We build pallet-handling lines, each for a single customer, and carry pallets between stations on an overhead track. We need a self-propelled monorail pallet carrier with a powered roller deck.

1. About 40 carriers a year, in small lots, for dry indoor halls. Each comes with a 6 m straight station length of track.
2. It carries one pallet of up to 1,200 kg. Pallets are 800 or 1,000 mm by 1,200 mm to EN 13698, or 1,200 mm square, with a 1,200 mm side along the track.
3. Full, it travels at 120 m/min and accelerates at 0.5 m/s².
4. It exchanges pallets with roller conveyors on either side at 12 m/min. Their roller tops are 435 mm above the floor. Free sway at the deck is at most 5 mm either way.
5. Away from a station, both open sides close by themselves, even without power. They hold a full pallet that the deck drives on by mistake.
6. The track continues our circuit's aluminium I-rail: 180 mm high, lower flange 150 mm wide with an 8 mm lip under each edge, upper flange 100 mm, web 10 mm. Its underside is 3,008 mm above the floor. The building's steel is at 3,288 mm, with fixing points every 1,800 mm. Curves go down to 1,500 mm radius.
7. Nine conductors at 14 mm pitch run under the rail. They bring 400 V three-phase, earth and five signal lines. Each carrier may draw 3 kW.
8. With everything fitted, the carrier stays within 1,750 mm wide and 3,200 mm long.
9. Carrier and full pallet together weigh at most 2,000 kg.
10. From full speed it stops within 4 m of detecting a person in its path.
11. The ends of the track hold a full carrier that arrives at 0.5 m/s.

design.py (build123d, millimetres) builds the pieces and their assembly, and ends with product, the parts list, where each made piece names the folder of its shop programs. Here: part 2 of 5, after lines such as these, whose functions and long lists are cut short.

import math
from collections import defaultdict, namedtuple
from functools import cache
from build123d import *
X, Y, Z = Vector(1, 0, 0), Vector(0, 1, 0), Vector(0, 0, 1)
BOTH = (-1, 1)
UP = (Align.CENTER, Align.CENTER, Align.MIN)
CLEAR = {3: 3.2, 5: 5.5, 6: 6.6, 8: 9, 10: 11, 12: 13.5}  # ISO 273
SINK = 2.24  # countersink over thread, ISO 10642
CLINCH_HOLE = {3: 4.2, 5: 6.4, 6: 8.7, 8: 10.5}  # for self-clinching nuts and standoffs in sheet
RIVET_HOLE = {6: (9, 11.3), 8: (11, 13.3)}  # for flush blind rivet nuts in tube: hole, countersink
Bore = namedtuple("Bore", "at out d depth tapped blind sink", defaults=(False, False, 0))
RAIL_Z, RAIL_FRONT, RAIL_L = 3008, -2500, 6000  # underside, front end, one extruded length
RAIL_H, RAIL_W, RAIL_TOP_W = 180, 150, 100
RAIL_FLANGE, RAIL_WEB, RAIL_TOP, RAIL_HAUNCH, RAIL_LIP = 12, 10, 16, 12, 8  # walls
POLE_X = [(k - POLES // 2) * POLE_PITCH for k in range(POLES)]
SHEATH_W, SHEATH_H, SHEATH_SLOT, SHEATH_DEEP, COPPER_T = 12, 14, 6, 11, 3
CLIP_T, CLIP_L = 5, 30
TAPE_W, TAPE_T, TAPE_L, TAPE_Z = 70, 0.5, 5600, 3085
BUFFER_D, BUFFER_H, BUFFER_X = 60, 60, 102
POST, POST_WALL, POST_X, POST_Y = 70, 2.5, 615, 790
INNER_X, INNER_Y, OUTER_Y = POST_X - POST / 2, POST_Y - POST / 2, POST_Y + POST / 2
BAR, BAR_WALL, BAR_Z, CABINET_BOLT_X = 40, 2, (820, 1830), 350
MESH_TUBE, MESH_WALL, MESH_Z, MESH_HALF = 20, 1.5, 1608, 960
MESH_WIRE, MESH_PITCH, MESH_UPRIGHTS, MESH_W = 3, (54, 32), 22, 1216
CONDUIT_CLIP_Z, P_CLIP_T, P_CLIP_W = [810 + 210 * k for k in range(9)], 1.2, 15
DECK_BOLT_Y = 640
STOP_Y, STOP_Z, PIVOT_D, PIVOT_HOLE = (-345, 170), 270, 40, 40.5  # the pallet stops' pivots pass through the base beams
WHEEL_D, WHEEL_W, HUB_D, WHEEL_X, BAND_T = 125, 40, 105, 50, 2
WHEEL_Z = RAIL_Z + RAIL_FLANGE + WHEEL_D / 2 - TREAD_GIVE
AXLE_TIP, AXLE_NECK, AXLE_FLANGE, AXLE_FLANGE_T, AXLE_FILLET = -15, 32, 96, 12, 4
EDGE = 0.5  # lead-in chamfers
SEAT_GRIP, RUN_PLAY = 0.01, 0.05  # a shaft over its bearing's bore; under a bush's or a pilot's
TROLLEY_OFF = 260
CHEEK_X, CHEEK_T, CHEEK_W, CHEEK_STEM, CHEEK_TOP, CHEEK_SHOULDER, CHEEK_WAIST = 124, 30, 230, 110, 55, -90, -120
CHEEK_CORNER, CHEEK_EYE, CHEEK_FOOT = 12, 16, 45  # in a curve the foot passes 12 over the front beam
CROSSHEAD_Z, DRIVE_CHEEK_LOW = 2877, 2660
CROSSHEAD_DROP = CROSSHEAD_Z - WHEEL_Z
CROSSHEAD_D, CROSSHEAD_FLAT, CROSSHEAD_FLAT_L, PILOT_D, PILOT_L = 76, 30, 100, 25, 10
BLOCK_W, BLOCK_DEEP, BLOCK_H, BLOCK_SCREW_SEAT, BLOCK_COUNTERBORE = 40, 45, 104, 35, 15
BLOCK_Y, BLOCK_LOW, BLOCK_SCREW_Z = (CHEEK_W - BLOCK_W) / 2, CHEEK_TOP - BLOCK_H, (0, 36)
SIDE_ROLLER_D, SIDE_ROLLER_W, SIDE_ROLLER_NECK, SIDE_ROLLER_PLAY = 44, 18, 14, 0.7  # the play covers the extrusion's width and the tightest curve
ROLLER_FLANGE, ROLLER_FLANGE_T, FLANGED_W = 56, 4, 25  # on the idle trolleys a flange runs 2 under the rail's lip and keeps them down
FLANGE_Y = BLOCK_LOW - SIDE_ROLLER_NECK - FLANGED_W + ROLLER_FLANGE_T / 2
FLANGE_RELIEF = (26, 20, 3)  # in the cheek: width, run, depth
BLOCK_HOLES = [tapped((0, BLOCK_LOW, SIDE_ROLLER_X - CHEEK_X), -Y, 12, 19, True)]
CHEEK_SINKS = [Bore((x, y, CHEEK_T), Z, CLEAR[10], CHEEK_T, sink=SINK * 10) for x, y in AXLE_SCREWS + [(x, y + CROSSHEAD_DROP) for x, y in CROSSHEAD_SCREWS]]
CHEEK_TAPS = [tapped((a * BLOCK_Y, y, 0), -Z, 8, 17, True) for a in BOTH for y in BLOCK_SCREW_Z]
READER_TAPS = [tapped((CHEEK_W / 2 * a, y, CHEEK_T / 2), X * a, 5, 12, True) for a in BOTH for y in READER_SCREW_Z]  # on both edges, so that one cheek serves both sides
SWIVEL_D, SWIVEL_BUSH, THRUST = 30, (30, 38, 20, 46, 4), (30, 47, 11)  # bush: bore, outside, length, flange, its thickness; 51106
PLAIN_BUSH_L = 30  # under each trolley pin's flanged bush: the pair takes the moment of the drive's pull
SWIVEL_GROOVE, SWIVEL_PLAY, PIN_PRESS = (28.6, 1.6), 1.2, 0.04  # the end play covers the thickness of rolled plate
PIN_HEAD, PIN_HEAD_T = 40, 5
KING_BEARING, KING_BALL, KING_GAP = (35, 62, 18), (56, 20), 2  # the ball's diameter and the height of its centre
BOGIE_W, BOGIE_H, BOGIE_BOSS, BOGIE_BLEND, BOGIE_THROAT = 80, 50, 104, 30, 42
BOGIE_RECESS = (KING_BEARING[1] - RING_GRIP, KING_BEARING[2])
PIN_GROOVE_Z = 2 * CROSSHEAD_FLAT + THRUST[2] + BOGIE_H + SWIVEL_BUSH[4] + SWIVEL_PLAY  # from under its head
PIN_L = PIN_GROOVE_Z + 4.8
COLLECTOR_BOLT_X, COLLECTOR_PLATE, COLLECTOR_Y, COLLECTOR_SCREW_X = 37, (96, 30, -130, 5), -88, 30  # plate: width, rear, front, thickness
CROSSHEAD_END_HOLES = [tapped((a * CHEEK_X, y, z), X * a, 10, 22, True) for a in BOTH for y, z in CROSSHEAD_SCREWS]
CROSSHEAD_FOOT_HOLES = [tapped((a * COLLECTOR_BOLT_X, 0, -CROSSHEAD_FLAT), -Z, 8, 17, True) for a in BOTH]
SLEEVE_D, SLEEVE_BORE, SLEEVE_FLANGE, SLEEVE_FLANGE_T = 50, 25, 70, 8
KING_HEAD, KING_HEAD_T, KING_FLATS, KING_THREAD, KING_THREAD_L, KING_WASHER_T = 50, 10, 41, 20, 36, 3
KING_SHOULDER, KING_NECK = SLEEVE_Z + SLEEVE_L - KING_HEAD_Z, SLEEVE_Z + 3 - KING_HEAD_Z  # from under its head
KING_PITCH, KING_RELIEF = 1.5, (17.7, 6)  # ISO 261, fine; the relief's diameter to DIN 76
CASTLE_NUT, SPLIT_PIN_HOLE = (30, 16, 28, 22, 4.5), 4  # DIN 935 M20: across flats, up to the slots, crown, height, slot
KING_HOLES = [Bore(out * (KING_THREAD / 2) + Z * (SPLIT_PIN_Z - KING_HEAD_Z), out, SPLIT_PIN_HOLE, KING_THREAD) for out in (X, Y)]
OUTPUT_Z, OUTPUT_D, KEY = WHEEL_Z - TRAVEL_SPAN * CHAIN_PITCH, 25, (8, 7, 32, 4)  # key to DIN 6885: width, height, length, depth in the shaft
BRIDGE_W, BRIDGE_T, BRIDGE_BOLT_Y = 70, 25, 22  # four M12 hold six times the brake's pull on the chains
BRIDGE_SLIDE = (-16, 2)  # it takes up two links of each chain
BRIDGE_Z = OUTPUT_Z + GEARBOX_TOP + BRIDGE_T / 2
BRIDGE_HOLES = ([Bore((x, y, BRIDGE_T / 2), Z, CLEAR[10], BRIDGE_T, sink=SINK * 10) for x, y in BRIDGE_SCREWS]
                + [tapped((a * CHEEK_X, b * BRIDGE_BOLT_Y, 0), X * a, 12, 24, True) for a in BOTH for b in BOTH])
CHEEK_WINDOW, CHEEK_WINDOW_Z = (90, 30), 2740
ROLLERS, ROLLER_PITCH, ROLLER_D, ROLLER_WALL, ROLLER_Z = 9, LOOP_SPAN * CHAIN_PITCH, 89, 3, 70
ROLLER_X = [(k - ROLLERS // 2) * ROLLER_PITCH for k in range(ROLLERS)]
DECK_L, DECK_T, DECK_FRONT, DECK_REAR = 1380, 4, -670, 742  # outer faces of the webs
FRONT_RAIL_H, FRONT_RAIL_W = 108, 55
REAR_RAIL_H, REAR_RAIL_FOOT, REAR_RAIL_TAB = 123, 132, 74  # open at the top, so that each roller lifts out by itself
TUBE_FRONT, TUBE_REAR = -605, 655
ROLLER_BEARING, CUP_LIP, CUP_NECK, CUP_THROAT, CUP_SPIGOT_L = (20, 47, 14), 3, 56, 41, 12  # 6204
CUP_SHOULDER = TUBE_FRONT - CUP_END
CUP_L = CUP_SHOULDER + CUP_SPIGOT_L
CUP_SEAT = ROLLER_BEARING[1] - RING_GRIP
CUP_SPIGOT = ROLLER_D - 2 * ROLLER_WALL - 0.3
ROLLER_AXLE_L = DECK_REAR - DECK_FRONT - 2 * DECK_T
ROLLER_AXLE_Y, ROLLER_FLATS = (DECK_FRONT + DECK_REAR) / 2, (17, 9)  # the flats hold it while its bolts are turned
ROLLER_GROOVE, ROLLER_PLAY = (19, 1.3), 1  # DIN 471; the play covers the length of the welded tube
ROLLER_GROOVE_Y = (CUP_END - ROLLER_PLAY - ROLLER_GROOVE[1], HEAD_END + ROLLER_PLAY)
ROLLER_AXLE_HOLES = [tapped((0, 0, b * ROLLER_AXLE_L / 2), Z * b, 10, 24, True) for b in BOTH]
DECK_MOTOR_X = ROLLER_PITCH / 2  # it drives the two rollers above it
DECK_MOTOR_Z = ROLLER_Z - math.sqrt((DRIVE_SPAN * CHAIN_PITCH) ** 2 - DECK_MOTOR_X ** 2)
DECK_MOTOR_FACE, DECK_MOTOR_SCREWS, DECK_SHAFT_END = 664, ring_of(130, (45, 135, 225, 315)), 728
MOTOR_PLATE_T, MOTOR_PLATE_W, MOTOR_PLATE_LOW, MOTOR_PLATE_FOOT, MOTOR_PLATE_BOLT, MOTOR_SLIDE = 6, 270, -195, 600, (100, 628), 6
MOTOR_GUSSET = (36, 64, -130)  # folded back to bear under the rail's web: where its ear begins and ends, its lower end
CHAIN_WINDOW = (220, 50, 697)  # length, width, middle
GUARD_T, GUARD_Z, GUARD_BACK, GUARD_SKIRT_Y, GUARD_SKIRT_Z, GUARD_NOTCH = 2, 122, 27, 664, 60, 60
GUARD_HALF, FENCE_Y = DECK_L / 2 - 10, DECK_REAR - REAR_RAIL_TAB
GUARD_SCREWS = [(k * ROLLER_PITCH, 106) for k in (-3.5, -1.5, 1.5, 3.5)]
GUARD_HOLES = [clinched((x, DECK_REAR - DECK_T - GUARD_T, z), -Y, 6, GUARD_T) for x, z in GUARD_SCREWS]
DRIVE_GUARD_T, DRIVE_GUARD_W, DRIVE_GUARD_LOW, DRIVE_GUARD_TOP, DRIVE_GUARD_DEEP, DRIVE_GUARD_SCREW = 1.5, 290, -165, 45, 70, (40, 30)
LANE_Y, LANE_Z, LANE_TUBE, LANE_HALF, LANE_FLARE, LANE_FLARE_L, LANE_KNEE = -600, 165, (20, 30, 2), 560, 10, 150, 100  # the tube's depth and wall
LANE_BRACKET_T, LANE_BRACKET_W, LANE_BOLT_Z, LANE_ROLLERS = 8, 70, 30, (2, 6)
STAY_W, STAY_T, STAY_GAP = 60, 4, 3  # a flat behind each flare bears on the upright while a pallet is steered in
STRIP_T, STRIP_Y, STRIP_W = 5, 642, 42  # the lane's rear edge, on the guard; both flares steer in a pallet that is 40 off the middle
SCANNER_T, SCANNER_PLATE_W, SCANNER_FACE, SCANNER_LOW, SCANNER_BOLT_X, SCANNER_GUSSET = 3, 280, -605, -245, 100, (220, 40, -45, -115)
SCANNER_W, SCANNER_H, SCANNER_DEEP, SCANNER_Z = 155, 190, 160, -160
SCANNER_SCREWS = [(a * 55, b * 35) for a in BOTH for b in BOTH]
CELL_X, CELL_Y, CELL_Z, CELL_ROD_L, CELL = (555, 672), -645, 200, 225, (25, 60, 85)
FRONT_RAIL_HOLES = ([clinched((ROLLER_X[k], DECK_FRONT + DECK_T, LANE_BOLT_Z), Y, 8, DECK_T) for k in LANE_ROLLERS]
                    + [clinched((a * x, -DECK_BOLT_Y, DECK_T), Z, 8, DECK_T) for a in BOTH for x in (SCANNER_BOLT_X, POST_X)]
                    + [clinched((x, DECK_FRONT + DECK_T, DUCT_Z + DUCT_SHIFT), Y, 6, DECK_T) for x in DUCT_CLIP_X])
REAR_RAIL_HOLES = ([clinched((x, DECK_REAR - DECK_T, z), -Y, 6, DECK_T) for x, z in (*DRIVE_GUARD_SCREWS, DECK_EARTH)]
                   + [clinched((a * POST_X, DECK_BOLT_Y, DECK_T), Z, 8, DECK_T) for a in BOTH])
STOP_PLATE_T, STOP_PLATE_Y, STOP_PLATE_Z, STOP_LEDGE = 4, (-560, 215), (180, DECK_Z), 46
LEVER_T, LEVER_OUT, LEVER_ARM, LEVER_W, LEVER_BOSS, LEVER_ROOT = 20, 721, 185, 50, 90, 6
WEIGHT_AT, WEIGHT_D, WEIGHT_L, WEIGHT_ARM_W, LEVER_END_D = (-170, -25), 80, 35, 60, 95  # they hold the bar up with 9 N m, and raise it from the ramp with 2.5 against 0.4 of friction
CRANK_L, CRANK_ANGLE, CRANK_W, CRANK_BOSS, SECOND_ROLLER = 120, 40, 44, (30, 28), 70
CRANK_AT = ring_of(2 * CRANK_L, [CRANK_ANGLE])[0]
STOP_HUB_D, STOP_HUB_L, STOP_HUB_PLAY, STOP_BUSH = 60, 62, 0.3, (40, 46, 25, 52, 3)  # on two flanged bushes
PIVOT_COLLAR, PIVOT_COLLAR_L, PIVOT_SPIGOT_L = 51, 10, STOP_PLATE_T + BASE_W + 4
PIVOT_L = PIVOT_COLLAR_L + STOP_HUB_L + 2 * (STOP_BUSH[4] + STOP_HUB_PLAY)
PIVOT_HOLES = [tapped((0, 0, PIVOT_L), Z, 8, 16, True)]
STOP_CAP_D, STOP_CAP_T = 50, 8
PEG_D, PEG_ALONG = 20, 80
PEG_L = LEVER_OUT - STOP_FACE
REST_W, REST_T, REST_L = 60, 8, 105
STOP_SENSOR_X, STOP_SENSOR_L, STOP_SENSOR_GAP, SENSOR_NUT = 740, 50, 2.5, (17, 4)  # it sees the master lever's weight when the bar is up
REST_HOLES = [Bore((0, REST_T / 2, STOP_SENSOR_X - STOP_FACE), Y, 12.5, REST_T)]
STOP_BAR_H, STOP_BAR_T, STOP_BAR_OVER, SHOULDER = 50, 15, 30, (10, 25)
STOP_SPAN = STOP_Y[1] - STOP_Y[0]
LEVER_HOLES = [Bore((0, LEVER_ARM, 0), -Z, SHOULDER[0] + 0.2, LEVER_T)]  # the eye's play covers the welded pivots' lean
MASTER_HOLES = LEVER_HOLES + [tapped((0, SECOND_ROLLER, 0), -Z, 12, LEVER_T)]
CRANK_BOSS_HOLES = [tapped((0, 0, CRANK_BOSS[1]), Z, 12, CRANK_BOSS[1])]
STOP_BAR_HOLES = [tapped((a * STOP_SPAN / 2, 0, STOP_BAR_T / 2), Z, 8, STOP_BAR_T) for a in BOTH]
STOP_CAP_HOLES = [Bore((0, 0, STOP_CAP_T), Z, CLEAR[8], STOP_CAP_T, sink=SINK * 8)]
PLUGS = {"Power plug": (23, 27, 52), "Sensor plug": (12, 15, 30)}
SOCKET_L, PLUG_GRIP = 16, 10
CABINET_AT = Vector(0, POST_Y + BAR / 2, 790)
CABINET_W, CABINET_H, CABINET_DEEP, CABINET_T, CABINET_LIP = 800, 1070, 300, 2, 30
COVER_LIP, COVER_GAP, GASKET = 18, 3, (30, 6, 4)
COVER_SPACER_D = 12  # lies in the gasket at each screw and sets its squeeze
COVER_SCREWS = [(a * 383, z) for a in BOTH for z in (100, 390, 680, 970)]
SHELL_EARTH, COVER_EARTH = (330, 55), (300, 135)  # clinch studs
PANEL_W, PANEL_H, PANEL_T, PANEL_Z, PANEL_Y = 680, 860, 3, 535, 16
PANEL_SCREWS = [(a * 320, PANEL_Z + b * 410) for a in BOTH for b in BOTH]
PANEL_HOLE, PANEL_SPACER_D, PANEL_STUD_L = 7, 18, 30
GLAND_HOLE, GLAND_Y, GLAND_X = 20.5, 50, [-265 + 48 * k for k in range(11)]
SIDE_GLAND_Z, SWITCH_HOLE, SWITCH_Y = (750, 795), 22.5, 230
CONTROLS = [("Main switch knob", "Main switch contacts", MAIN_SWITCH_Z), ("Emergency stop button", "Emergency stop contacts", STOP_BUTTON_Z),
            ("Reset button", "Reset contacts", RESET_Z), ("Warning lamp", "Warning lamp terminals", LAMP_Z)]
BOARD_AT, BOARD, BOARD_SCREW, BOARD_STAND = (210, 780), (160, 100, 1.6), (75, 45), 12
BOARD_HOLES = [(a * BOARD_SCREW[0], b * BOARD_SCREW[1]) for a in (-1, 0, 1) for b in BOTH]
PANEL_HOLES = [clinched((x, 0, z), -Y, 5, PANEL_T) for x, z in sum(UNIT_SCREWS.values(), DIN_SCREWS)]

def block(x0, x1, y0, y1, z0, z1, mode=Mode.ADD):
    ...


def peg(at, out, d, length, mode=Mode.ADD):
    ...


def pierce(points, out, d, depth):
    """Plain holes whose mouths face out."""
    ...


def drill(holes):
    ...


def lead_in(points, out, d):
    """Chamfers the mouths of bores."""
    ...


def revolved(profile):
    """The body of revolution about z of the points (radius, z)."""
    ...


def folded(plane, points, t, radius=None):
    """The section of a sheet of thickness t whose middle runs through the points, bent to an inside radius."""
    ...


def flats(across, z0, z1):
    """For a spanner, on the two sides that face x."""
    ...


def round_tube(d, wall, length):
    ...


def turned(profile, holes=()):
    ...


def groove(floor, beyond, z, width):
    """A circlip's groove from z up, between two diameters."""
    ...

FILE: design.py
def cheek(low, foot_radius):
    """The wheel's axle is z; the inner face lies on z = 0."""
    half = [(CHEEK_STEM / 2, low), (CHEEK_STEM / 2, CHEEK_WAIST), (CHEEK_W / 2, CHEEK_SHOULDER), (CHEEK_W / 2, CHEEK_TOP)]
    with BuildPart() as plate:
        with BuildSketch() as outline:
            Polygon(*half, *[(-x, y) for x, y in reversed(half)], align=None)
            levels = outline.vertices().group_by(Axis.Y)
            fillet(levels[1] + levels[2], CHEEK_CORNER)
            fillet(outline.vertices().group_by(Axis.Y)[-1], 4)
            fillet(outline.vertices().group_by(Axis.Y)[0], foot_radius)
            Circle(CHEEK_EYE / 2, mode=Mode.SUBTRACT)
            with Locations((0, CROSSHEAD_DROP)):
                Circle(PILOT_D / 2, mode=Mode.SUBTRACT)
        extrude(amount=CHEEK_T)
        Cylinder(AXLE_FLANGE / 2, AXLE_FLANGE_T, align=UP, mode=Mode.SUBTRACT)
        lead_in([(0, 0, 0)], -Z, AXLE_FLANGE)
        lead_in([(0, CROSSHEAD_DROP, 0)], -Z, PILOT_D)
        drill(CHEEK_SINKS + CHEEK_TAPS)
    return plate.part


def flange_reliefs():
    width, run, _ = FLANGE_RELIEF
    with BuildSketch(mode=Mode.PRIVATE) as reliefs:
        with Locations(*[(a * BLOCK_Y, FLANGE_Y - run / 2) for a in BOTH]):
            SlotCenterToCenter(run, width, rotation=90)
    return reliefs.sketch


@cache
def make_cheek():
    with BuildPart() as plate:
        add(cheek(CROSSHEAD_DROP - CHEEK_FOOT, CHEEK_STEM / 2 - 5))
        extrude(flange_reliefs(), FLANGE_RELIEF[2], mode=Mode.SUBTRACT)
    return plate.part


@cache
def make_drive_cheek():
    with BuildPart() as plate:
        add(cheek(DRIVE_CHEEK_LOW - WHEEL_Z, CHEEK_CORNER))
        with BuildSketch():
            with Locations((0, CHEEK_WINDOW_Z - WHEEL_Z)):
                SlotOverall(*CHEEK_WINDOW, rotation=90)
            with Locations(*[(b * BRIDGE_BOLT_Y, BRIDGE_Z - WHEEL_Z + sum(BRIDGE_SLIDE) / 2) for b in BOTH]):
                SlotCenterToCenter(BRIDGE_SLIDE[1] - BRIDGE_SLIDE[0], CLEAR[12], rotation=90)  # with its bolts slack, the motor's weight takes up the chains
        extrude(amount=CHEEK_T, mode=Mode.SUBTRACT)
        drill(READER_TAPS)
    return plate.part


BLOCK_SCREW_HOLES = [Bore((0, y, -BLOCK_DEEP), -Z, CLEAR[8], BLOCK_DEEP) for y in BLOCK_SCREW_Z]


@cache
def make_roller_block():
    with BuildPart() as bar:
        block(-BLOCK_W / 2, BLOCK_W / 2, BLOCK_LOW, CHEEK_TOP, -BLOCK_DEEP, 0)
        pierce([hole.at for hole in BLOCK_SCREW_HOLES], -Z, BLOCK_COUNTERBORE, BLOCK_DEEP - BLOCK_SCREW_SEAT)
        drill(BLOCK_SCREW_HOLES + BLOCK_HOLES)
    return bar.part


CROSSHEAD_END = [((PILOT_D - RUN_PLAY) / 2 - EDGE, CHEEK_X + PILOT_L), ((PILOT_D - RUN_PLAY) / 2, CHEEK_X + PILOT_L - EDGE),
                 ((PILOT_D - RUN_PLAY) / 2, CHEEK_X), (CROSSHEAD_D / 2, CHEEK_X)]


@cache
def make_crosshead():
    with BuildPart() as head:
        with BuildSketch():
            Polygon((CHEEK_X + PILOT_L, 0), *[(x, r) for r, x in CROSSHEAD_END], *[(-x, r) for r, x in reversed(CROSSHEAD_END)], (-CHEEK_X - PILOT_L, 0), align=None)
        revolve(axis=Axis.X)
        for b in BOTH:
            block(-CROSSHEAD_FLAT_L / 2, CROSSHEAD_FLAT_L / 2, -CROSSHEAD_D, CROSSHEAD_D, b * CROSSHEAD_FLAT, b * CROSSHEAD_D, Mode.SUBTRACT)
        Cylinder(SWIVEL_D / 2, CROSSHEAD_D, mode=Mode.SUBTRACT)
        lead_in([(0, 0, -CROSSHEAD_FLAT)], -Z, SWIVEL_D)
        drill(CROSSHEAD_END_HOLES + CROSSHEAD_FOOT_HOLES)
    return head.part


SWIVEL_R = (SWIVEL_D - RUN_PLAY) / 2
PIN_OUTSIDE = [(SWIVEL_R - EDGE, PIN_L), (SWIVEL_R, PIN_L - EDGE), (SWIVEL_R, 2 * CROSSHEAD_FLAT - 1), ((SWIVEL_D + PIN_PRESS) / 2, 2 * CROSSHEAD_FLAT - 2),
               ((SWIVEL_D + PIN_PRESS) / 2, 0), (PIN_HEAD / 2, 0), (PIN_HEAD / 2, -PIN_HEAD_T)]


@cache
def make_trolley_pin():
    with BuildPart() as pin:
        add(revolved([(0, PIN_L), *PIN_OUTSIDE, (0, -PIN_HEAD_T)]))
        groove(SWIVEL_GROOVE[0], PIN_HEAD, PIN_GROOVE_Z, SWIVEL_GROOVE[1])
    return pin.part


KING_TIP, KING_STEM_R, KING_R = KING_NECK - KING_THREAD_L, (SLEEVE_BORE - 2 * RUN_PLAY) / 2, (KING_BEARING[0] - RUN_PLAY) / 2
KING_OUTSIDE = [(KING_THREAD / 2 - 1.5, KING_TIP), (KING_THREAD / 2, KING_TIP + 1.5), (KING_THREAD / 2, KING_NECK), (KING_STEM_R - EDGE, KING_NECK),
                (KING_STEM_R, KING_NECK + EDGE), (KING_STEM_R, KING_SHOULDER), (KING_R - EDGE, KING_SHOULDER), (KING_R, KING_SHOULDER + EDGE),
                (KING_R, 0), (KING_HEAD / 2, 0), (KING_HEAD / 2, KING_HEAD_T)]


@cache
def make_king_pin():
    with BuildPart() as pin:
        add(revolved([(0, KING_TIP), *KING_OUTSIDE, (0, KING_HEAD_T)]))
        groove(KING_RELIEF[0], KING_HEAD, KING_NECK - KING_RELIEF[1], KING_RELIEF[1])
        flats(KING_FLATS, 0, KING_HEAD_T)
        drill(KING_HOLES)
    return pin.part


@cache
def make_bogie_bar():
    with BuildPart() as bar:
        with BuildSketch() as outline:
            SlotCenterToCenter(2 * TROLLEY_OFF, BOGIE_W)
            Circle(BOGIE_BOSS / 2)
            fillet([corner for corner in outline.vertices() if abs(corner.X) < BOGIE_BOSS / 2], BOGIE_BLEND)
            Circle(BOGIE_THROAT / 2, mode=Mode.SUBTRACT)
            with GridLocations(2 * TROLLEY_OFF, 0, 2, 1):
                Circle(SWIVEL_BUSH[1] / 2, mode=Mode.SUBTRACT)
        extrude(amount=BOGIE_H)
        pierce([(0, 0, BOGIE_H)], Z, *BOGIE_RECESS)
        lead_in([(a * TROLLEY_OFF, 0, BOGIE_H) for a in BOTH], Z, SWIVEL_BUSH[1])
        lead_in([(0, 0, BOGIE_H)], Z, BOGIE_RECESS[0])
    return bar.part


@cache
def make_motor_bridge():
    with BuildPart() as bridge:
        Box(2 * CHEEK_X, BRIDGE_W, BRIDGE_T)
        drill(BRIDGE_HOLES)
    return bridge.part


@cache
def make_collector_plate():
    w, rear, front, t = COLLECTOR_PLATE
    with BuildPart() as plate:
        with BuildSketch():
            with Locations((0, (rear + front) / 2)):
                RectangleRounded(w, rear - front, 6)
            Circle(PIN_HEAD / 2 + 1, mode=Mode.SUBTRACT)
            with GridLocations(2 * COLLECTOR_BOLT_X, 0, 2, 1):
                Circle(CLEAR[8] / 2, mode=Mode.SUBTRACT)
            with Locations(*[(a * COLLECTOR_SCREW_X, COLLECTOR_Y) for a in BOTH]):
                Circle(CLEAR[6] / 2, mode=Mode.SUBTRACT)
        extrude(amount=t)
    return plate.part


# ======== Deck

@cache
def make_front_deck_rail():
    t, web, lip = DECK_T, DECK_FRONT + DECK_T / 2, DECK_FRONT + FRONT_RAIL_W
    with BuildPart() as rail:
        extrude(folded(Plane.YZ, [(lip, t / 2), (web, t / 2), (web, FRONT_RAIL_H - t / 2), (lip, FRONT_RAIL_H - t / 2)], t), DECK_L / 2, both=True)
        pierce([(x, DECK_FRONT, ROLLER_Z) for x in ROLLER_X], -Y, CLEAR[10], t)
        pierce([(a * x, CELL_Y, 0) for a in BOTH for x in CELL_X], -Z, CLEAR[12], FRONT_RAIL_H)
        drill(FRONT_RAIL_HOLES)
    return rail.part


@cache
def make_rear_deck_rail():
    t, web, end = DECK_T, DECK_REAR - DECK_T / 2, (DECK_L - DECK_T) / 2
    with BuildPart() as rail:
        extrude(folded(Plane.YZ, [(DECK_REAR - REAR_RAIL_FOOT, t / 2), (web, t / 2), (web, REAR_RAIL_H)], t), DECK_L / 2 - 3 * t, both=True)
        extrude(folded(Plane.XY.offset(3 * t), [(-end, DECK_REAR - REAR_RAIL_TAB), (-end, web), (end, web), (end, DECK_REAR - REAR_RAIL_TAB)], t), REAR_RAIL_H - 3 * t, dir=Z)
        pierce([(x, DECK_REAR, ROLLER_Z) for x in ROLLER_X], Y, CLEAR[10], t)
        for x in (ROLLER_X[0], ROLLER_X[-1]):  # the uprights stand behind these two bolts, so they are only slackened and lift out with the roller
            block(x - CLEAR[10] / 2, x + CLEAR[10] / 2, DECK_REAR - t, DECK_REAR, ROLLER_Z, REAR_RAIL_H, Mode.SUBTRACT)
        pierce([(x, DECK_REAR, z) for x, z in GUARD_SCREWS], Y, CLEAR[6] + 0.9, t)
        pierce([(DECK_MOTOR_X + a * MOTOR_PLATE_BOLT[0], MOTOR_PLATE_BOLT[1], 0) for a in BOTH], -Z, CLEAR[8], t)
        with BuildSketch():
            with Locations((DECK_MOTOR_X, CHAIN_WINDOW[2])):
                RectangleRounded(*CHAIN_WINDOW[:2], 8)
        extrude(amount=t, mode=Mode.SUBTRACT)
        drill(REAR_RAIL_HOLES)
    return rail.part


def notches(y, way):
    """Round each roller's hub, open upward (way 1) or downward, through a sheet whose front face lies at y."""
    with BuildSketch(Plane.XZ.offset(-y), mode=Mode.PRIVATE) as slots:
        with Locations(*[(x, ROLLER_Z + way * GUARD_NOTCH / 2) for x in ROLLER_X]):
            SlotCenterToCenter(GUARD_NOTCH, GUARD_NOTCH, rotation=90)
    extrude(slots.sketch, GUARD_T, dir=Y, mode=Mode.SUBTRACT)


@cache
def make_chain_fence():
    with BuildPart() as fence:
        block(DECK_T - DECK_L / 2, DECK_L / 2 - DECK_T, FENCE_Y, FENCE_Y + GUARD_T, DECK_T, GUARD_Z)
        notches(FENCE_Y, 1)
    return fence.part


@cache
def make_chain_guard():
    t, skirt, back, top = GUARD_T, GUARD_SKIRT_Y + GUARD_T / 2, DECK_REAR - DECK_T - GUARD_T / 2, GUARD_Z + GUARD_T / 2
    with BuildPart() as guard:
        extrude(folded(Plane.YZ, [(skirt, GUARD_SKIRT_Z), (skirt, top), (back, top), (back, GUARD_Z - GUARD_BACK)], t), GUARD_HALF, both=True)
        notches(GUARD_SKIRT_Y, -1)
        drill(GUARD_HOLES)
    return guard.part


@cache
def make_guide_strip():
    half = [(LANE_HALF, 0), (LANE_TIP.X, -LANE_TIP.Y), (LANE_TIP.X, STRIP_W)]
    with BuildPart() as strip:
        with BuildSketch():
            Polygon(*half, *[(-x, y) for x, y in reversed(half)], align=None)
        extrude(amount=STRIP_T)
    return strip.part


@cache
def make_drive_guard():
    t, back, side = DRIVE_GUARD_T, DRIVE_GUARD_T / 2, (DRIVE_GUARD_W - DRIVE_GUARD_T) / 2
    low = DRIVE_GUARD_LOW + t / 2
    with BuildPart() as guard:
        extrude(folded(Plane.YZ, [(back, DRIVE_GUARD_TOP), (back, low), (-DRIVE_GUARD_DEEP, low)], t), DRIVE_GUARD_W / 2 - 3 * t, both=True)
        extrude(folded(Plane.XY.offset(DRIVE_GUARD_LOW + 3 * t), [(-side, -DRIVE_GUARD_DEEP), (-side, back), (side, back), (side, -DRIVE_GUARD_DEEP)], t), -DRIVE_GUARD_LOW - 4 * t, dir=Z)
        pierce([(a * DRIVE_GUARD_SCREW[0], 0, DRIVE_GUARD_SCREW[1]) for a in BOTH], -Y, CLEAR[6], t)
    return guard.part


@cache
def make_motor_plate():
    t, face, side = MOTOR_PLATE_T, DECK_MOTOR_FACE + MOTOR_PLATE_T / 2, (MOTOR_PLATE_W - MOTOR_PLATE_T) / 2
    (ear, tip), low = (face + t / 2 + y for y in MOTOR_GUSSET[:2]), MOTOR_GUSSET[2]
    with BuildPart() as plate:
        extrude(folded(Plane.YZ, [(MOTOR_PLATE_FOOT, -t / 2), (face, -t / 2), (face, MOTOR_PLATE_LOW)], t), MOTOR_PLATE_W / 2 - 3 * t, both=True)
        extrude(folded(Plane.XY.offset(low), [(-side, tip), (-side, face), (side, face), (side, tip)], t), -low - 3 * t, dir=Z)
        for a in BOTH:
            block(a * side - t / 2, a * side + t / 2, ear, tip, -3 * t, 0)
        with BuildSketch(Plane.YZ):
            Polygon((ear, low), (tip, low), (tip, -3 * t), align=None)
        extrude(amount=MOTOR_PLATE_W, both=True, mode=Mode.SUBTRACT)
        with BuildSketch(Plane.XZ.offset(-DECK_MOTOR_FACE)):
            with Locations((0, DECK_MOTOR_Z)):
                SlotCenterToCenter(MOTOR_SLIDE, 61, rotation=90)  # the motor slides down to take up the chains
                with Locations(*DECK_MOTOR_SCREWS):
                    SlotCenterToCenter(MOTOR_SLIDE, CLEAR[8], rotation=90)
        extrude(amount=-t, mode=Mode.SUBTRACT)
        pierce([(a * MOTOR_PLATE_BOLT[0], MOTOR_PLATE_BOLT[1], 0) for a in BOTH], Z, CLEAR[8], t)
    return plate.part


@cache
def make_roller_tube():
    return round_tube(ROLLER_D, ROLLER_WALL, TUBE_REAR - TUBE_FRONT)


CUP_TUBE_END = [(CUP_SPIGOT / 2 - 1, CUP_L), (CUP_SPIGOT / 2, CUP_L - 1), (CUP_SPIGOT / 2, CUP_SHOULDER), (ROLLER_D / 2, CUP_SHOULDER)]
CUP_NECK_END = [(CUP_NECK / 2 - EDGE, 0), (CUP_NECK / 2, EDGE), (CUP_NECK / 2, CUP_SHOULDER - CUP_LIP), (ROLLER_D / 2, CUP_SHOULDER - CUP_LIP)]  # reaches under the front rail's lip
CUP_INSIDE = [(CUP_SEAT / 2 + EDGE, 0), (CUP_SEAT / 2, EDGE), (CUP_SEAT / 2, ROLLER_BEARING[2]), (CUP_THROAT / 2, ROLLER_BEARING[2]), (CUP_THROAT / 2, CUP_L)]


@cache
def make_roller_cup():
    return turned([*CUP_TUBE_END, *reversed(CUP_NECK_END), *CUP_INSIDE])


ROLLER_AXLE_END = [(ROLLER_BEARING[0] / 2 - EDGE, ROLLER_AXLE_L / 2), (ROLLER_BEARING[0] / 2, ROLLER_AXLE_L / 2 - EDGE)]


@cache
def make_roller_axle():
    end = ROLLER_AXLE_L / 2
    with BuildPart() as axle:
        add(revolved([(0, end), *ROLLER_AXLE_END, *[(r, -z) for r, z in reversed(ROLLER_AXLE_END)], (0, -end)]))
        for y in ROLLER_GROOVE_Y:
            groove(ROLLER_GROOVE[0], CUP_THROAT, y - ROLLER_AXLE_Y, ROLLER_GROOVE[1])
        flats(ROLLER_FLATS[0], end - ROLLER_FLATS[1], end)
        drill(ROLLER_AXLE_HOLES)
    return axle.part


LANE_TIP = Vector(LANE_HALF, 0) + Vector(LANE_FLARE_L, 0).rotate(Axis.Z, -LANE_FLARE)
LANE_SLOPE = math.tan(math.radians(LANE_FLARE))
STAY_Y = LANE_Y - (POST_X - LANE_HALF) * LANE_SLOPE - LANE_TUBE[0] / 2 / math.cos(math.radians(LANE_FLARE))  # the flare's back, at the upright
STAY_L = INNER_Y + STAY_Y - STAY_GAP


@cache
def make_pallet_guide():
    deep, high, wall = LANE_TUBE
    with BuildPart() as guide:
        with BuildLine() as path:
            FilletPolyline((-LANE_TIP.X, LANE_TIP.Y), (-LANE_HALF, 0), (LANE_HALF, 0), (LANE_TIP.X, LANE_TIP.Y), radius=LANE_KNEE)
        with BuildSketch(Plane((-LANE_TIP.X, LANE_TIP.Y, 0), Z, X.rotate(Axis.Z, LANE_FLARE))):
            RectangleRounded(high, deep, 2 * wall)
            RectangleRounded(high - 2 * wall, deep - 2 * wall, wall, mode=Mode.SUBTRACT)
        sweep(path=path.wire())
    return guide.part


@cache
def make_guide_bracket():
    t, face = LANE_BRACKET_T, DECK_FRONT - LANE_BRACKET_T / 2
    with BuildPart() as bracket:
        extrude(folded(Plane.YZ, [(face, 8), (face, LANE_Z), (LANE_Y - LANE_TUBE[0] / 2, LANE_Z)], t, 2 * t), LANE_BRACKET_W / 2, both=True)
        pierce([(0, DECK_FRONT, ROLLER_Z)], Y, CLEAR[10], t)
        pierce([(0, DECK_FRONT, LANE_BOLT_Z)], Y, CLEAR[8], t)
    return bracket.part


@cache
def make_guide_stay():
    """Mitred to the flare at x = 0."""
    half = STAY_W / 2
    with BuildPart() as stay:
        with BuildSketch():
            Polygon((-half * LANE_SLOPE, -half), (STAY_L, -half), (STAY_L, half), (half * LANE_SLOPE, half), align=None)
        extrude(amount=STAY_T / 2, both=True)
    return stay.part


@cache
def make_scanner_bracket():
    t, face, side = SCANNER_T, SCANNER_FACE + SCANNER_T / 2, (SCANNER_PLATE_W - SCANNER_T) / 2
    long, short, knee, waist = SCANNER_GUSSET
    with BuildPart() as bracket:
        extrude(folded(Plane.YZ, [(DECK_FRONT + 5, -t / 2), (face, -t / 2), (face, SCANNER_LOW)], t), SCANNER_PLATE_W / 2 - 3 * t, both=True)
        extrude(folded(Plane.XY.offset(SCANNER_LOW), [(-side, face + long), (-side, face), (side, face), (side, face + long)], t), -SCANNER_LOW - 3 * t, dir=Z)
        with BuildSketch(Plane.YZ):
            Polygon((face + short, SCANNER_LOW), (face + long, SCANNER_LOW), (face + long, knee), (face + short, waist), align=None)
        extrude(amount=SCANNER_PLATE_W, both=True, mode=Mode.SUBTRACT)
        pierce([(a * SCANNER_BOLT_X, -DECK_BOLT_Y, 0) for a in BOTH], Z, CLEAR[8], t)
        pierce([(x, SCANNER_FACE, SCANNER_Z + z) for x, z in SCANNER_SCREWS], -Y, CLEAR[6], t)
    return bracket.part


# ======== Pallet stops

@cache
def make_stop_plate():
    t, (front, rear), (low, top) = STOP_PLATE_T, STOP_PLATE_Y, (z - STOP_Z for z in STOP_PLATE_Z)
    with BuildPart() as plate:
        extrude(folded(Plane.YZ.offset(front), [(low, t / 2), (top - t / 2, t / 2), (top - t / 2, -STOP_LEDGE)], t), rear - front, dir=X)
        pierce([(y, 0, 0) for y in STOP_Y], -Z, PIVOT_HOLE, t)
    return plate.part


PIVOT_R, SPIGOT_R = (PIVOT_D - RUN_PLAY) / 2, PIVOT_D / 2 - 0.1
PIVOT_OUTSIDE = [(PIVOT_R - EDGE, PIVOT_L), (PIVOT_R, PIVOT_L - EDGE), (PIVOT_R, PIVOT_COLLAR_L), (PIVOT_COLLAR / 2, PIVOT_COLLAR_L), (PIVOT_COLLAR / 2, 0)]
PIVOT_SPIGOT = [(SPIGOT_R - EDGE, -PIVOT_SPIGOT_L), (SPIGOT_R, EDGE - PIVOT_SPIGOT_L), (SPIGOT_R, 0), (PIVOT_COLLAR / 2, 0)]


@cache
def make_stop_pivot():
    return turned([(0, PIVOT_L), *PIVOT_OUTSIDE, *reversed(PIVOT_SPIGOT[:-1]), (0, -PIVOT_SPIGOT_L)], PIVOT_HOLES)


@cache
def make_stop_peg():
    with BuildPart() as pin:
        Cylinder(PEG_D / 2, PEG_L, align=UP)
    return pin.part


@cache
def make_stop_rest():
    with BuildPart() as rest:
        Box(REST_W, REST_T, REST_L, align=UP)
        drill(REST_HOLES)
    return rest.part


def lever(arms, holes):
    """The pivot is z and the outer face lies on z = 0; each arm is its far end and its width."""
    with BuildPart() as plate:
        with BuildSketch() as outline:
            Circle(LEVER_BOSS / 2)
            for (x, y), width in arms:
                with Locations((x / 2, y / 2)):
                    SlotCenterToCenter(math.hypot(x, y), width, rotation=math.degrees(math.atan2(y, x)))
            with Locations(WEIGHT_AT):
                Circle(LEVER_END_D / 2)
            fillet([corner for corner in outline.vertices() if Vector(corner).length < STOP_HUB_D], LEVER_ROOT)
            Circle(STOP_HUB_D / 2, mode=Mode.SUBTRACT)
        extrude(amount=LEVER_T)
        drill(holes)
    return plate.part


LEVER_ARMS = [((0, LEVER_ARM), LEVER_W), (WEIGHT_AT, WEIGHT_ARM_W)]


@cache
def make_master_lever():
    return lever([*LEVER_ARMS, (CRANK_AT, CRANK_W)], MASTER_HOLES)


@cache
def make_slave_lever():
    return lever(LEVER_ARMS, LEVER_HOLES)


LEVER_HUB_R = STOP_HUB_D / 2 - 0.1

LEVER_HUB_INSIDE = [(STOP_BUSH[1] / 2 + EDGE, STOP_HUB_L), (STOP_BUSH[1] / 2, STOP_HUB_L - EDGE), (STOP_BUSH[1] / 2, EDGE), (STOP_BUSH[1] / 2 + EDGE, 0)]


@cache
def make_lever_hub():
    return turned([(LEVER_HUB_R, 0), (LEVER_HUB_R, STOP_HUB_L), *LEVER_HUB_INSIDE])


@cache
def make_lever_weight():
    with BuildPart() as weight:
        Cylinder(WEIGHT_D / 2, WEIGHT_L, align=UP)
    return weight.part


@cache
def make_crank_boss():
    with BuildPart() as boss:
        Cylinder(CRANK_BOSS[0] / 2, CRANK_BOSS[1], align=UP)
        drill(CRANK_BOSS_HOLES)
    return boss.part


STOP_CAP_OUTSIDE = [(STOP_CAP_D / 2 - 1.5, STOP_CAP_T), (STOP_CAP_D / 2, STOP_CAP_T - 1.5), (STOP_CAP_D / 2, 0)]


@cache
def make_pivot_cap():
    return turned([(0, STOP_CAP_T), *STOP_CAP_OUTSIDE, (0, 0)], STOP_CAP_HOLES)


@cache
def make_stop_bar():
    with BuildPart() as bar:
        Box(STOP_SPAN + 2 * STOP_BAR_OVER, STOP_BAR_H, STOP_BAR_T)
        drill(STOP_BAR_HOLES)
    return bar.part


# ======== Cabinet

@cache
def make_cabinet_shell():
    t = CABINET_T
    half = [((CABINET_W - t) / 2, t / 2), ((CABINET_W - t) / 2, CABINET_DEEP - t / 2), (CABINET_W / 2 - CABINET_LIP, CABINET_DEEP - t / 2)]
    with BuildPart() as shell:
        extrude(folded(Plane.XY.offset(t), [*[(-x, y) for x, y in reversed(half)], *half], t), CABINET_H - 2 * t, dir=Z)
        pierce([(a * CABINET_BOLT_X, 0, z - CABINET_AT.Z) for a in BOTH for z in BAR_Z], -Y, CLINCH_HOLE[6], t)
        pierce([(x, CABINET_DEEP, z) for x, z in COVER_SCREWS], Y, CLINCH_HOLE[6], t)
        pierce([(x, 0, z) for x, z in (*PANEL_SCREWS, SHELL_EARTH)], -Y, 6, t)
        pierce([(-CABINET_W / 2, GLAND_Y, z) for z in SIDE_GLAND_Z], -X, GLAND_HOLE, t)
        pierce([(-CABINET_W / 2, SWITCH_Y, z) for *_, z in CONTROLS], -X, SWITCH_HOLE, t)
    return shell.part


def cabinet_end(holes):
    with BuildPart() as plate:
        with BuildSketch():
            RectangleRounded(CABINET_W, CABINET_DEEP, 2 * CABINET_T, align=(Align.CENTER, Align.MIN))
            for x in holes:
                with Locations((x, GLAND_Y)):
                    Circle(GLAND_HOLE / 2, mode=Mode.SUBTRACT)
        extrude(amount=CABINET_T)
    return plate.part


@cache
def make_cabinet_top():
    return cabinet_end(())


@cache
def make_gland_plate():
    return cabinet_end(GLAND_X)


@cache
def make_cabinet_cover():
    t = CABINET_T
    x, z = CABINET_W / 2 + COVER_GAP + t / 2, CABINET_H / 2 + COVER_GAP + t / 2
    with BuildPart() as cover:
        extrude(folded(Plane.XY, [(-x, -COVER_LIP), (-x, t / 2), (x, t / 2), (x, -COVER_LIP)], t), z - 2.5 * t, both=True)
        extrude(folded(Plane.YZ, [(-COVER_LIP, -z), (t / 2, -z), (t / 2, z), (-COVER_LIP, z)], t), x - 2.5 * t, both=True)
        pierce([(sx, 0, sz - CABINET_H / 2) for sx, sz in COVER_SCREWS], -Y, CLEAR[8], t)
        pierce([(COVER_EARTH[0], 0, COVER_EARTH[1] - CABINET_H / 2)], -Y, 6, t)
    return cover.part


@cache
def make_mounting_plate():
    with BuildPart() as plate:
        with BuildSketch(Plane.XZ):
            with Locations((0, PANEL_Z)):
                RectangleRounded(PANEL_W, PANEL_H, 6)
        extrude(amount=PANEL_T, dir=Y)
        pierce([(x, 0, z) for x, z in PANEL_SCREWS], -Y, PANEL_HOLE, PANEL_T)
        pierce([(BOARD_AT[0] + x, 0, BOARD_AT[1] + z) for x, z in BOARD_HOLES], -Y, CLINCH_HOLE[3], PANEL_T)
        drill(PANEL_HOLES)
    return plate.part


@cache
def make_control_board():
    with BuildPart() as board:
        with BuildSketch():
            Rectangle(*BOARD[:2])
            with Locations(*BOARD_HOLES):
                Circle(CLEAR[3] / 2, mode=Mode.SUBTRACT)
        extrude(amount=BOARD[2])
    return board.part


# ======== Standard parts

FLANGE_BOLT = {6: (10, 6.6, 14.2), 8: (13, 8.1, 18), 10: (15, 9.2, 22.3), 12: (16, 11.5, 26.6)}  # DIN 6921: across flats, head, flange
CAP_HEAD = {3: (5.5, 2.5), 5: (8.5, 4), 6: (10, 5), 8: (13, 6)}  # ISO 4762: head, socket
BUTTON_HEAD = {5: (9.5, 2.75, 3), 6: (10.5, 3.3, 4), 8: (14, 4.4, 5)}  # ISO 7380: head, height, socket
SUNK_SOCKET = {6: 4, 8: 5, 10: 6}  # ISO 10642
NUT = {6: (10, 5.2, 7), 8: (13, 6.8, 9.2), 12: (18, 10.8, 14.4)}  # across flats, ISO 4032 and ISO 7040 heights
CLINCH_NUT = {5: (8.7, 2, 0.9), 6: (11, 4, 0.9), 8: (12.7, 5.5, 2.2)}  # body, its height, shank
BLIND_NUT_DEEP, FLANGE_NUT_H = 10, 6
EARTH_STUD_L, EARTH_WASHER_T, RING_T, RING_REACH, RING_WIRE_Z = 16, 0.7, 1, 26.5, 3.4
RIVET_NUTS = {"Rivet nut M6": (6, 14.5), "Long rivet nut M6": (6, 17), "Rivet nut M8": (8, 17)}  # thread, length before setting


def hexagon(across, z0, z1, mode=Mode.ADD):
    with BuildSketch(Plane.XY.offset(z0), mode=Mode.PRIVATE) as section:
        RegularPolygon(across / 2, 6, major_radius=False)
    extrude(section.sketch, z1 - z0, dir=Z, mode=mode)


def shank(d, length):
    return [(0, -length), (0.42 * d, -length), (d / 2, 0.08 * d - length)]


@cache
def make_flange_bolt(d, length):
    across, head, flange = FLANGE_BOLT[d]
    with BuildPart() as bolt:
        add(revolved([*shank(d, length), (d / 2, 0), (flange / 2, 0), (flange / 2, 0.15 * d), (across / 2 - 0.5, 0.3 * d), (0, 0.3 * d)]))
        hexagon(across, 0.1 * d, head)
    return bolt.part


@cache
def make_cap_screw(d, length):
    head, socket = CAP_HEAD[d]
    with BuildPart() as screw:
        add(revolved([*shank(d, length), (d / 2, 0), (head / 2, 0), (head / 2, 0.9 * d), (head / 2 - 0.1 * d, d), (0, d)]))
        hexagon(socket, 0.45 * d, d, Mode.SUBTRACT)
    return screw.part


@cache
def make_button_screw(d, length):
    head, high, socket = BUTTON_HEAD[d]
    with BuildPart() as screw:
        add(revolved([*shank(d, length), (d / 2, 0), (head / 2, 0), (head / 2, 0.15 * high), (0.45 * head, 0.4 * high), (0.22 * head + 0.6, high), (0, high)]))
        hexagon(socket, 0.3 * high, high, Mode.SUBTRACT)
    return screw.part


@cache
def make_sunk_screw(d, length):
    with BuildPart() as screw:
        add(revolved([*shank(d, length), (d / 2, (1 - SINK) * d / 2), (SINK * d / 2, 0), (0, 0)]))
        hexagon(SUNK_SOCKET[d], -0.44 * d, 0, Mode.SUBTRACT)
    return screw.part


@cache
def make_set_screw(d, length):
    with BuildPart() as screw:
        add(revolved([*shank(d, length), (d / 2, 0), (0, 0)]))
        hexagon(d / 2, -0.52 * d, 0, Mode.SUBTRACT)
    return screw.part


@cache
def make_shoulder_screw():
    d, length = SHOULDER  # ISO 7379
    with BuildPart() as screw:
        add(revolved([*shank(8, 13), (4, 0), (d / 2 - 0.02, 0), (d / 2 - 0.02, length), (8, length), (8, length + 7), (0, length + 7)]))
        hexagon(5, length + 3, length + 7, Mode.SUBTRACT)
    return screw.part


@cache
def make_rod(d, length):
    return turned([*shank(d, length), (d / 2, 0), (0, 0)])


@cache
def make_nut(d, locking=False):
    across, plain, tall = NUT[d]
    with BuildPart() as nut:
        hexagon(across, 0, plain)
        if locking:
            add(revolved([(0, plain), (0.47 * across, plain), (0.4 * across, tall), (0, tall)]))
        Cylinder(d / 2, 3 * tall, mode=Mode.SUBTRACT)
    return nut.part


@cache
def make_flange_nut():
    across, _, flange = FLANGE_BOLT[6]  # DIN 6923 M6
    with BuildPart() as nut:
        add(revolved([(0, 0), (flange / 2, 0), (flange / 2, 1.1), (across / 2 - 0.5, 2), (0, 2)]))
        hexagon(across, 1, FLANGE_NUT_H)
        Cylinder(3, 3 * FLANGE_NUT_H, mode=Mode.SUBTRACT)
    return nut.part


@cache
def make_castle_nut():
    across, plain, crown, high, slot = CASTLE_NUT
    with BuildPart() as nut:
        hexagon(across, 0, plain)
        Cylinder(crown / 2, high, align=UP)
        Cylinder(KING_THREAD / 2, high, align=UP, mode=Mode.SUBTRACT)
        with Locations((0, 0, plain)):
            with PolarLocations(0, 3):
                Box(across, slot, high, align=UP, mode=Mode.SUBTRACT)
    return nut.part


SPLIT_PIN_D, SPLIT_PIN_L, SPLIT_PIN_LONGER, SPLIT_PIN_EYE = 3.6, 40, 4, (7.1, 8)  # ISO 1234, 4 x 40; the eye's width and height


@cache
def make_split_pin():
    # Drawn as it goes in, before its legs are spread
    gap, (wide, high) = 0.01 * SPLIT_PIN_D, SPLIT_PIN_EYE
    r, h = (wide - SPLIT_PIN_D) / 2 + gap, high - wide / 2
    r_foot = (h * h + gap * gap - r * r) / (2 * (r - gap))
    x, z = (r_foot + gap) * r / (r_foot + r), r_foot * h / (r_foot + r)
    with BuildPart() as pin:
        for side, length in ((1, SPLIT_PIN_L + SPLIT_PIN_LONGER), (-1, SPLIT_PIN_L)):
            with BuildSketch() as section:  # half-round wire, the flat inside
                Circle(SPLIT_PIN_D / 2)
                with Locations((side * (gap - SPLIT_PIN_D), 0)):
                    Rectangle(2 * SPLIT_PIN_D, 2 * SPLIT_PIN_D, mode=Mode.SUBTRACT)
            extrude(amount=-length)
        with BuildLine(Plane.XZ):
            foot = TangentArc((-gap, 0), (-x, z), tangent=(0, 1))
            eye = TangentArc((-x, z), (x, z), tangent=foot % 1)
            TangentArc((x, z), (gap, 0), tangent=eye % 1)
        sweep(section.sketch)
    return pin.part


@cache
def make_sensor_nut():
    with BuildPart() as nut:
        hexagon(SENSOR_NUT[0], 0, SENSOR_NUT[1])
        Cylinder(6, SENSOR_NUT[1], align=UP, mode=Mode.SUBTRACT)
    return nut.part


@cache
def make_king_washer():
    return round_tube(37, 8, KING_WASHER_T)  # ISO 7089 M20


@cache
def make_washer(outside, bore, t):
    return round_tube(outside, (outside - bore) / 2, t)


@cache
def make_clinch_nut(d):
    body, high, neck = CLINCH_NUT[d]
    return turned([(d / 2, -neck), (CLINCH_HOLE[d] / 2, -neck), (CLINCH_HOLE[d] / 2, 0), (body / 2, 0), (body / 2, high), (d / 2, high)])


@cache
def make_blind_clinch_nut():
    (body, _, neck), r, top = CLINCH_NUT[6], CLINCH_HOLE[6] / 2, BLIND_NUT_DEEP + 2
    return turned([(3, -neck), (r, -neck), (r, 0), (body / 2, 0), (body / 2, 1.5), (r, 1.5), (r, top), (0, top), (0, BLIND_NUT_DEEP), (3, BLIND_NUT_DEEP)])


@cache
def make_panel_spacer():
    return round_tube(PANEL_SPACER_D, (PANEL_SPACER_D - CLEAR[6]) / 2, PANEL_Y - CABINET_T)


@cache
def make_rivet_nut(d, length):
    # Drawn as it goes in, before its neck is folded behind the wall
    (hole, head), neck = RIVET_HOLE[d], d / 2 + 0.6
    return turned([(neck, 0), (head / 2, 0), (hole / 2, (hole - head) / 2), (hole / 2, -length), (d / 2, -length), (d / 2, 1.1 * d - length), (neck, 1.1 * d - length)])


@cache
def make_clinch_stud(length):
    return turned([(0, 0), (3, 0), (3, length - 0.6), (2.4, length), (0, length)])


@cache
def make_earth_washer():
    return round_tube(11, 2.3, EARTH_WASHER_T)  # DIN 6798 A 6.4, pressed flat


@cache
def make_earth_lug():
    """The wire leaves along x."""
    with BuildPart() as ring:
        Cylinder(6, RING_T, align=UP)
        block(0, 14, -2.4, 2.4, 0, RING_T)
        peg((13, 0, RING_WIRE_Z), X, 6.7, RING_REACH - 13)
        pierce([(0, 0, 0)], -Z, 6.4, RING_T)
    return ring.part


@cache
def make_cover_spacer():
    return round_tube(COVER_SPACER_D, (COVER_SPACER_D - CLEAR[6]) / 2, GASKET[2])


@cache
def make_standoff(d, length):
    return round_tube(CLINCH_HOLE[d], (CLINCH_HOLE[d] - d) / 2, length)


def raceway(bore, outside, width, play):
    """The inner ring's outside, and the groove that the balls run in."""
    land, ball = bore / 2 + 0.16 * (outside - bore) + play, 0.27 * (outside - bore)
    return [(land, width / 2 - 0.35 * ball + play), (land - 0.2 * ball, width / 2 - 0.15 * ball + play),
            (land - 0.2 * ball, width / 2 + 0.15 * ball - play), (land, width / 2 + 0.35 * ball - play)]


@cache
def make_inner_ring(bore, outside, width):
    race = raceway(bore, outside, width, 0)
    return turned([(bore / 2, 0), (race[0][0], 0), *race, (race[0][0], width), (bore / 2, width)])


@cache
def make_outer_ring(bore, outside, width):
    """With its balls and seals."""
    race, r = raceway(bore, outside, width, 0.03), outside / 2
    return turned([(race[0][0], 0.3), (r - 3.5, 0.3), (r - 3.5, 0), (r, 0), (r, width), (r - 3.5, width), (r - 3.5, width - 0.3), (race[0][0], width - 0.3), *reversed(race)])


@cache
def make_thrust_washer():
    """The shaft washer of the axial bearing, on top."""
    bore, outside, high = THRUST
    return turned([(bore / 2, high - 3.3), (outside / 2 - 0.1, high - 3.3), (outside / 2 - 0.1, high), (bore / 2, high)])


@cache
def make_thrust_race():
    """Its housing washer, with the caged balls."""
    bore, outside, high = THRUST
    return turned([(bore / 2 + 2, high - 3.3), (outside / 2 - 1.5, high - 3.3), (outside / 2 - 1.5, 3.3), (outside / 2, 3.3), (outside / 2, 0),
                   (bore / 2 + 1, 0), (bore / 2 + 1, 3.3), (bore / 2 + 2, 3.3)])


@cache
def make_king_ball():
    """The inner ring of the spherical bearing; the outer ring stands on z = 0."""
    bore, outside, high = KING_BEARING
    with BuildPart() as ring:
        with Locations((0, 0, KING_BALL[1])):
            Sphere(KING_BALL[0] / 2)
        peg((0, 0, 1), Z, outside, high - 1, Mode.INTERSECT)
        peg((0, 0, 0), Z, bore, high, Mode.SUBTRACT)
    return ring.part


@cache
def make_king_cup():
    """Its outer ring, with the lining."""
    bore, outside, high = KING_BEARING
    with BuildPart() as ring:
        Cylinder(outside / 2, high - 2, align=UP)
        with Locations((0, 0, KING_BALL[1])):
            Sphere(KING_BALL[0] / 2 + 0.03, mode=Mode.SUBTRACT)
    return ring.part


@cache
def make_tube_plug():
    """The tube's end lies on z = 0."""
    deep, high, wall = LANE_TUBE
    with BuildPart() as plug:
        with BuildSketch():
            RectangleRounded(high, deep, 2 * wall)
        extrude(amount=4)
        chamfer(plug.faces().sort_by(Axis.Z)[-1].edges(), 1.5)
        with BuildSketch():
            RectangleRounded(high - 2 * wall, deep - 2 * wall, wall)
            RectangleRounded(high - 4 * wall, deep - 4 * wall, 1, mode=Mode.SUBTRACT)
        extrude(amount=-13)
    return plug.part


@cache
def make_bush(bore, outside, length, flange, t):
    return turned([(bore / 2, t - length), (outside / 2 - EDGE, t - length), (outside / 2, t - length + EDGE), (outside / 2, 0), (flange / 2, 0), (flange / 2, t), (bore / 2, t)])


@cache
def make_plain_bush():
    return round_tube(SWIVEL_BUSH[1], (SWIVEL_BUSH[1] - SWIVEL_BUSH[0]) / 2, PLAIN_BUSH_L)


@cache
def make_circlip(floor, width, t):
    """It lies on its groove's floor; a negative width points inward."""
    mean = floor / 2 + width / 2
    with BuildPart() as ring:
        with BuildSketch():
            Circle(mean + abs(width) / 2)
            Circle(mean - abs(width) / 2, mode=Mode.SUBTRACT)
            Rectangle(0.18 * floor, floor, align=(Align.CENTER, Align.MAX), mode=Mode.SUBTRACT)
        extrude(amount=t)
    return ring.part


@cache
def make_roller_circlip():
    t, back, gap, lug, hole = 1.2, 2.6, 3.6, 4, 2  # DIN 471, 20 x 1.2
    inner, across = ROLLER_GROOVE[0] / 2, (gap + lug) / 2
    down = math.sqrt((inner + lug - hole) ** 2 - across ** 2)
    with BuildPart() as ring:
        with BuildSketch() as outline:
            with Locations((0, 0.2 * back)):
                Circle(inner + 0.8 * back)  # off centre: the ring thins toward its lugs
            with Locations(*[(a * across, -0.6 * inner) for a in BOTH]):
                Rectangle(lug, inner + lug, align=(Align.CENTER, Align.MAX))
            Circle(inner + lug, mode=Mode.INTERSECT)
            Circle(inner, mode=Mode.SUBTRACT)
            Rectangle(gap, inner + 2 * lug, align=(Align.CENTER, Align.MAX), mode=Mode.SUBTRACT)
            fillet(outline.vertices(), 0.15 * back)
            with Locations(*[(a * across, -down) for a in BOTH]):
                Circle(hole / 2, mode=Mode.SUBTRACT)  # for the pliers
        extrude(amount=t)
    return ring.part


def key_outline(plane):
    with BuildSketch(plane, mode=Mode.PRIVATE) as outline:
        SlotOverall(KEY[2], KEY[0])
    return outline.sketch


@cache
def make_key():
    with BuildPart() as key:
        extrude(key_outline(Plane.XY), KEY[1])
    return key.part


@cache
def make_p_clip(d, shift):
    """The screw is z; the band lies round a tube along y."""
    with BuildPart() as clip:
        peg((shift, -P_CLIP_W / 2, d / 2 + P_CLIP_T), Y, d + 2 * P_CLIP_T, P_CLIP_W)
        block(-P_CLIP_W / 2, shift, -P_CLIP_W / 2, P_CLIP_W / 2, 0, 2 * P_CLIP_T)
        peg((shift, -P_CLIP_W / 2, d / 2 + P_CLIP_T), Y, d, P_CLIP_W, Mode.SUBTRACT)
        pierce([(0, 0, 0)], -Z, CLEAR[6], 2 * P_CLIP_T)
    return clip.part


# ======== Bought units

Socket = namedtuple("Socket", "plug at out")  # in its unit's coordinates


def socket(which):
    peg(which.at, which.out, PLUGS[which.plug][0], SOCKET_L)


@cache
def make_plug(d, body, length):
    """Its coupling nut screws down over the socket, whose end lies on z = 0."""
    return turned([(0, 0), (d / 2, 0), (d / 2, -PLUG_GRIP), (body / 2, -PLUG_GRIP), (body / 2, 0.15 * length), (0.44 * body, 0.15 * length),
                   (0.44 * body, 0.75 * length), (0.34 * body, length), (0, length)])


@cache
def make_conductor_sheath():
    with BuildPart() as sheath:
        block(-SHEATH_W / 2, SHEATH_W / 2, 0, RAIL_L, 0, SHEATH_H)
        block(-SHEATH_SLOT / 2, SHEATH_SLOT / 2, 0, RAIL_L, 0, SHEATH_DEEP, Mode.SUBTRACT)
    return sheath.part


@cache
def make_conductor_copper():
    with BuildPart() as copper:
        block(-SHEATH_SLOT / 2, SHEATH_SLOT / 2, 0, RAIL_L, SHEATH_DEEP - COPPER_T, SHEATH_DEEP)
    return copper.part


CLIP_HALF = RAIL_W / 2 - RAIL_LIP - 0.5


@cache
def make_conductor_end(overhang, high):
    """Grips the ends of all the poles, which lie on y > 0."""
    with BuildPart() as end:
        block(-CLIP_HALF, CLIP_HALF, -overhang, CLIP_L, -high, 0)
        for x in POLE_X:
            block(x - SHEATH_W / 2, x + SHEATH_W / 2, 0, CLIP_L, -CLIP_T - SHEATH_H, -CLIP_T, Mode.SUBTRACT)
    return end.part


@cache
def make_conductor_clip():
    with BuildPart() as clip:
        block(-CLIP_HALF, CLIP_HALF, -CLIP_L / 2, CLIP_L / 2, -CLIP_T - SHEATH_H - 1.5, 0)
        for x in POLE_X:
            block(x - SHEATH_W / 2, x + SHEATH_W / 2, -CLIP_L, CLIP_L, -CLIP_T - SHEATH_H, -CLIP_T, Mode.SUBTRACT)
            block(x - SHEATH_W / 2 + 1, x + SHEATH_W / 2 - 1, -CLIP_L, CLIP_L, -2 * CLIP_L, -CLIP_T, Mode.SUBTRACT)
        pierce([(0, 0, -CLIP_T - 2 * SHEATH_H)], -Z, SINK * 6 + 0.2, 2 * SHEATH_H)
        drill([Bore((0, 0, -CLIP_T), -Z, CLEAR[6], CLIP_T, sink=SINK * 6)])
    return clip.part


@cache
def make_code_tape():
    with BuildPart() as tape:
        Box(TAPE_T, TAPE_L, TAPE_W, align=(Align.MAX, Align.CENTER, Align.CENTER))
    return tape.part


@cache
def make_buffer():
    return turned([*shank(8, 23), (4, 0), (BUFFER_D / 2, 0), (BUFFER_D / 2, BUFFER_H - 3), (BUFFER_D / 2 - 3, BUFFER_H), (0, BUFFER_H)])


@cache
def make_wire_mesh():
    """Two layers of wires, welded where they cross; the level ones lie on y = 0."""
    level = Solid.make_cylinder(MESH_WIRE / 2, MESH_W, Plane((-MESH_W / 2, MESH_WIRE / 2, 0), z_dir=X))
    upright = Solid.make_cylinder(MESH_WIRE / 2, 2 * MESH_HALF + MESH_WIRE, Plane((0, 1.4 * MESH_WIRE, -MESH_HALF - MESH_WIRE / 2)))
    wires = [level.moved(Location((0, 0, z))) for z in range(-MESH_HALF, MESH_HALF + 1, MESH_PITCH[1])]
    wires += [upright.moved(Location(((k - (MESH_UPRIGHTS - 1) / 2) * MESH_PITCH[0], 0, 0))) for k in range(MESH_UPRIGHTS)]
    return Part(Compound(wires).wrapped)


@cache
def make_wheel_tyre():
    with BuildPart() as tyre:
        Cylinder(WHEEL_D / 2, WHEEL_W)
        fillet(tyre.edges().filter_by(GeomType.CIRCLE), 3)
        Cylinder(HUB_D / 2 + BAND_T, WHEEL_W, mode=Mode.SUBTRACT)
    return tyre.part


@cache
def make_tyre_band():
    return turned([(HUB_D / 2 + r, z * WHEEL_W / 2) for r, z in ((0, -1), (BAND_T, -1), (BAND_T, 1), (0, 1))])


@cache
def make_track_roller_stud(width):
    top = SIDE_ROLLER_NECK + width
    with BuildPart() as stud:
        add(revolved([*shank(12, 16), (6, 0), (11, 0), (11, SIDE_ROLLER_NECK - 0.2), (8, SIDE_ROLLER_NECK - 0.2), (8, top + 0.2), (11, top + 0.2), (11, top + 2), (0, top + 2)]))
        hexagon(6, top - 3, top + 2, Mode.SUBTRACT)
    return stud.part


@cache
def make_track_roller(width, flange=0):
    with BuildPart() as roller:
        peg((0, 0, SIDE_ROLLER_NECK), Z, SIDE_ROLLER_D, width)
        chamfer(roller.edges().filter_by(GeomType.CIRCLE), 1)
        if flange:
            peg((0, 0, SIDE_ROLLER_NECK + width), -Z, flange, ROLLER_FLANGE_T)
        peg((0, 0, SIDE_ROLLER_NECK), Z, 16.06, width, Mode.SUBTRACT)
    return roller.part


def keyway(low, high):
    peg((0, 0, low), Z, OUTPUT_D, high - low, Mode.SUBTRACT)
    block(0, OUTPUT_D / 2 + KEY[1] - KEY[3] + 0.3, -KEY[0] / 2, KEY[0] / 2, low, high, Mode.SUBTRACT)
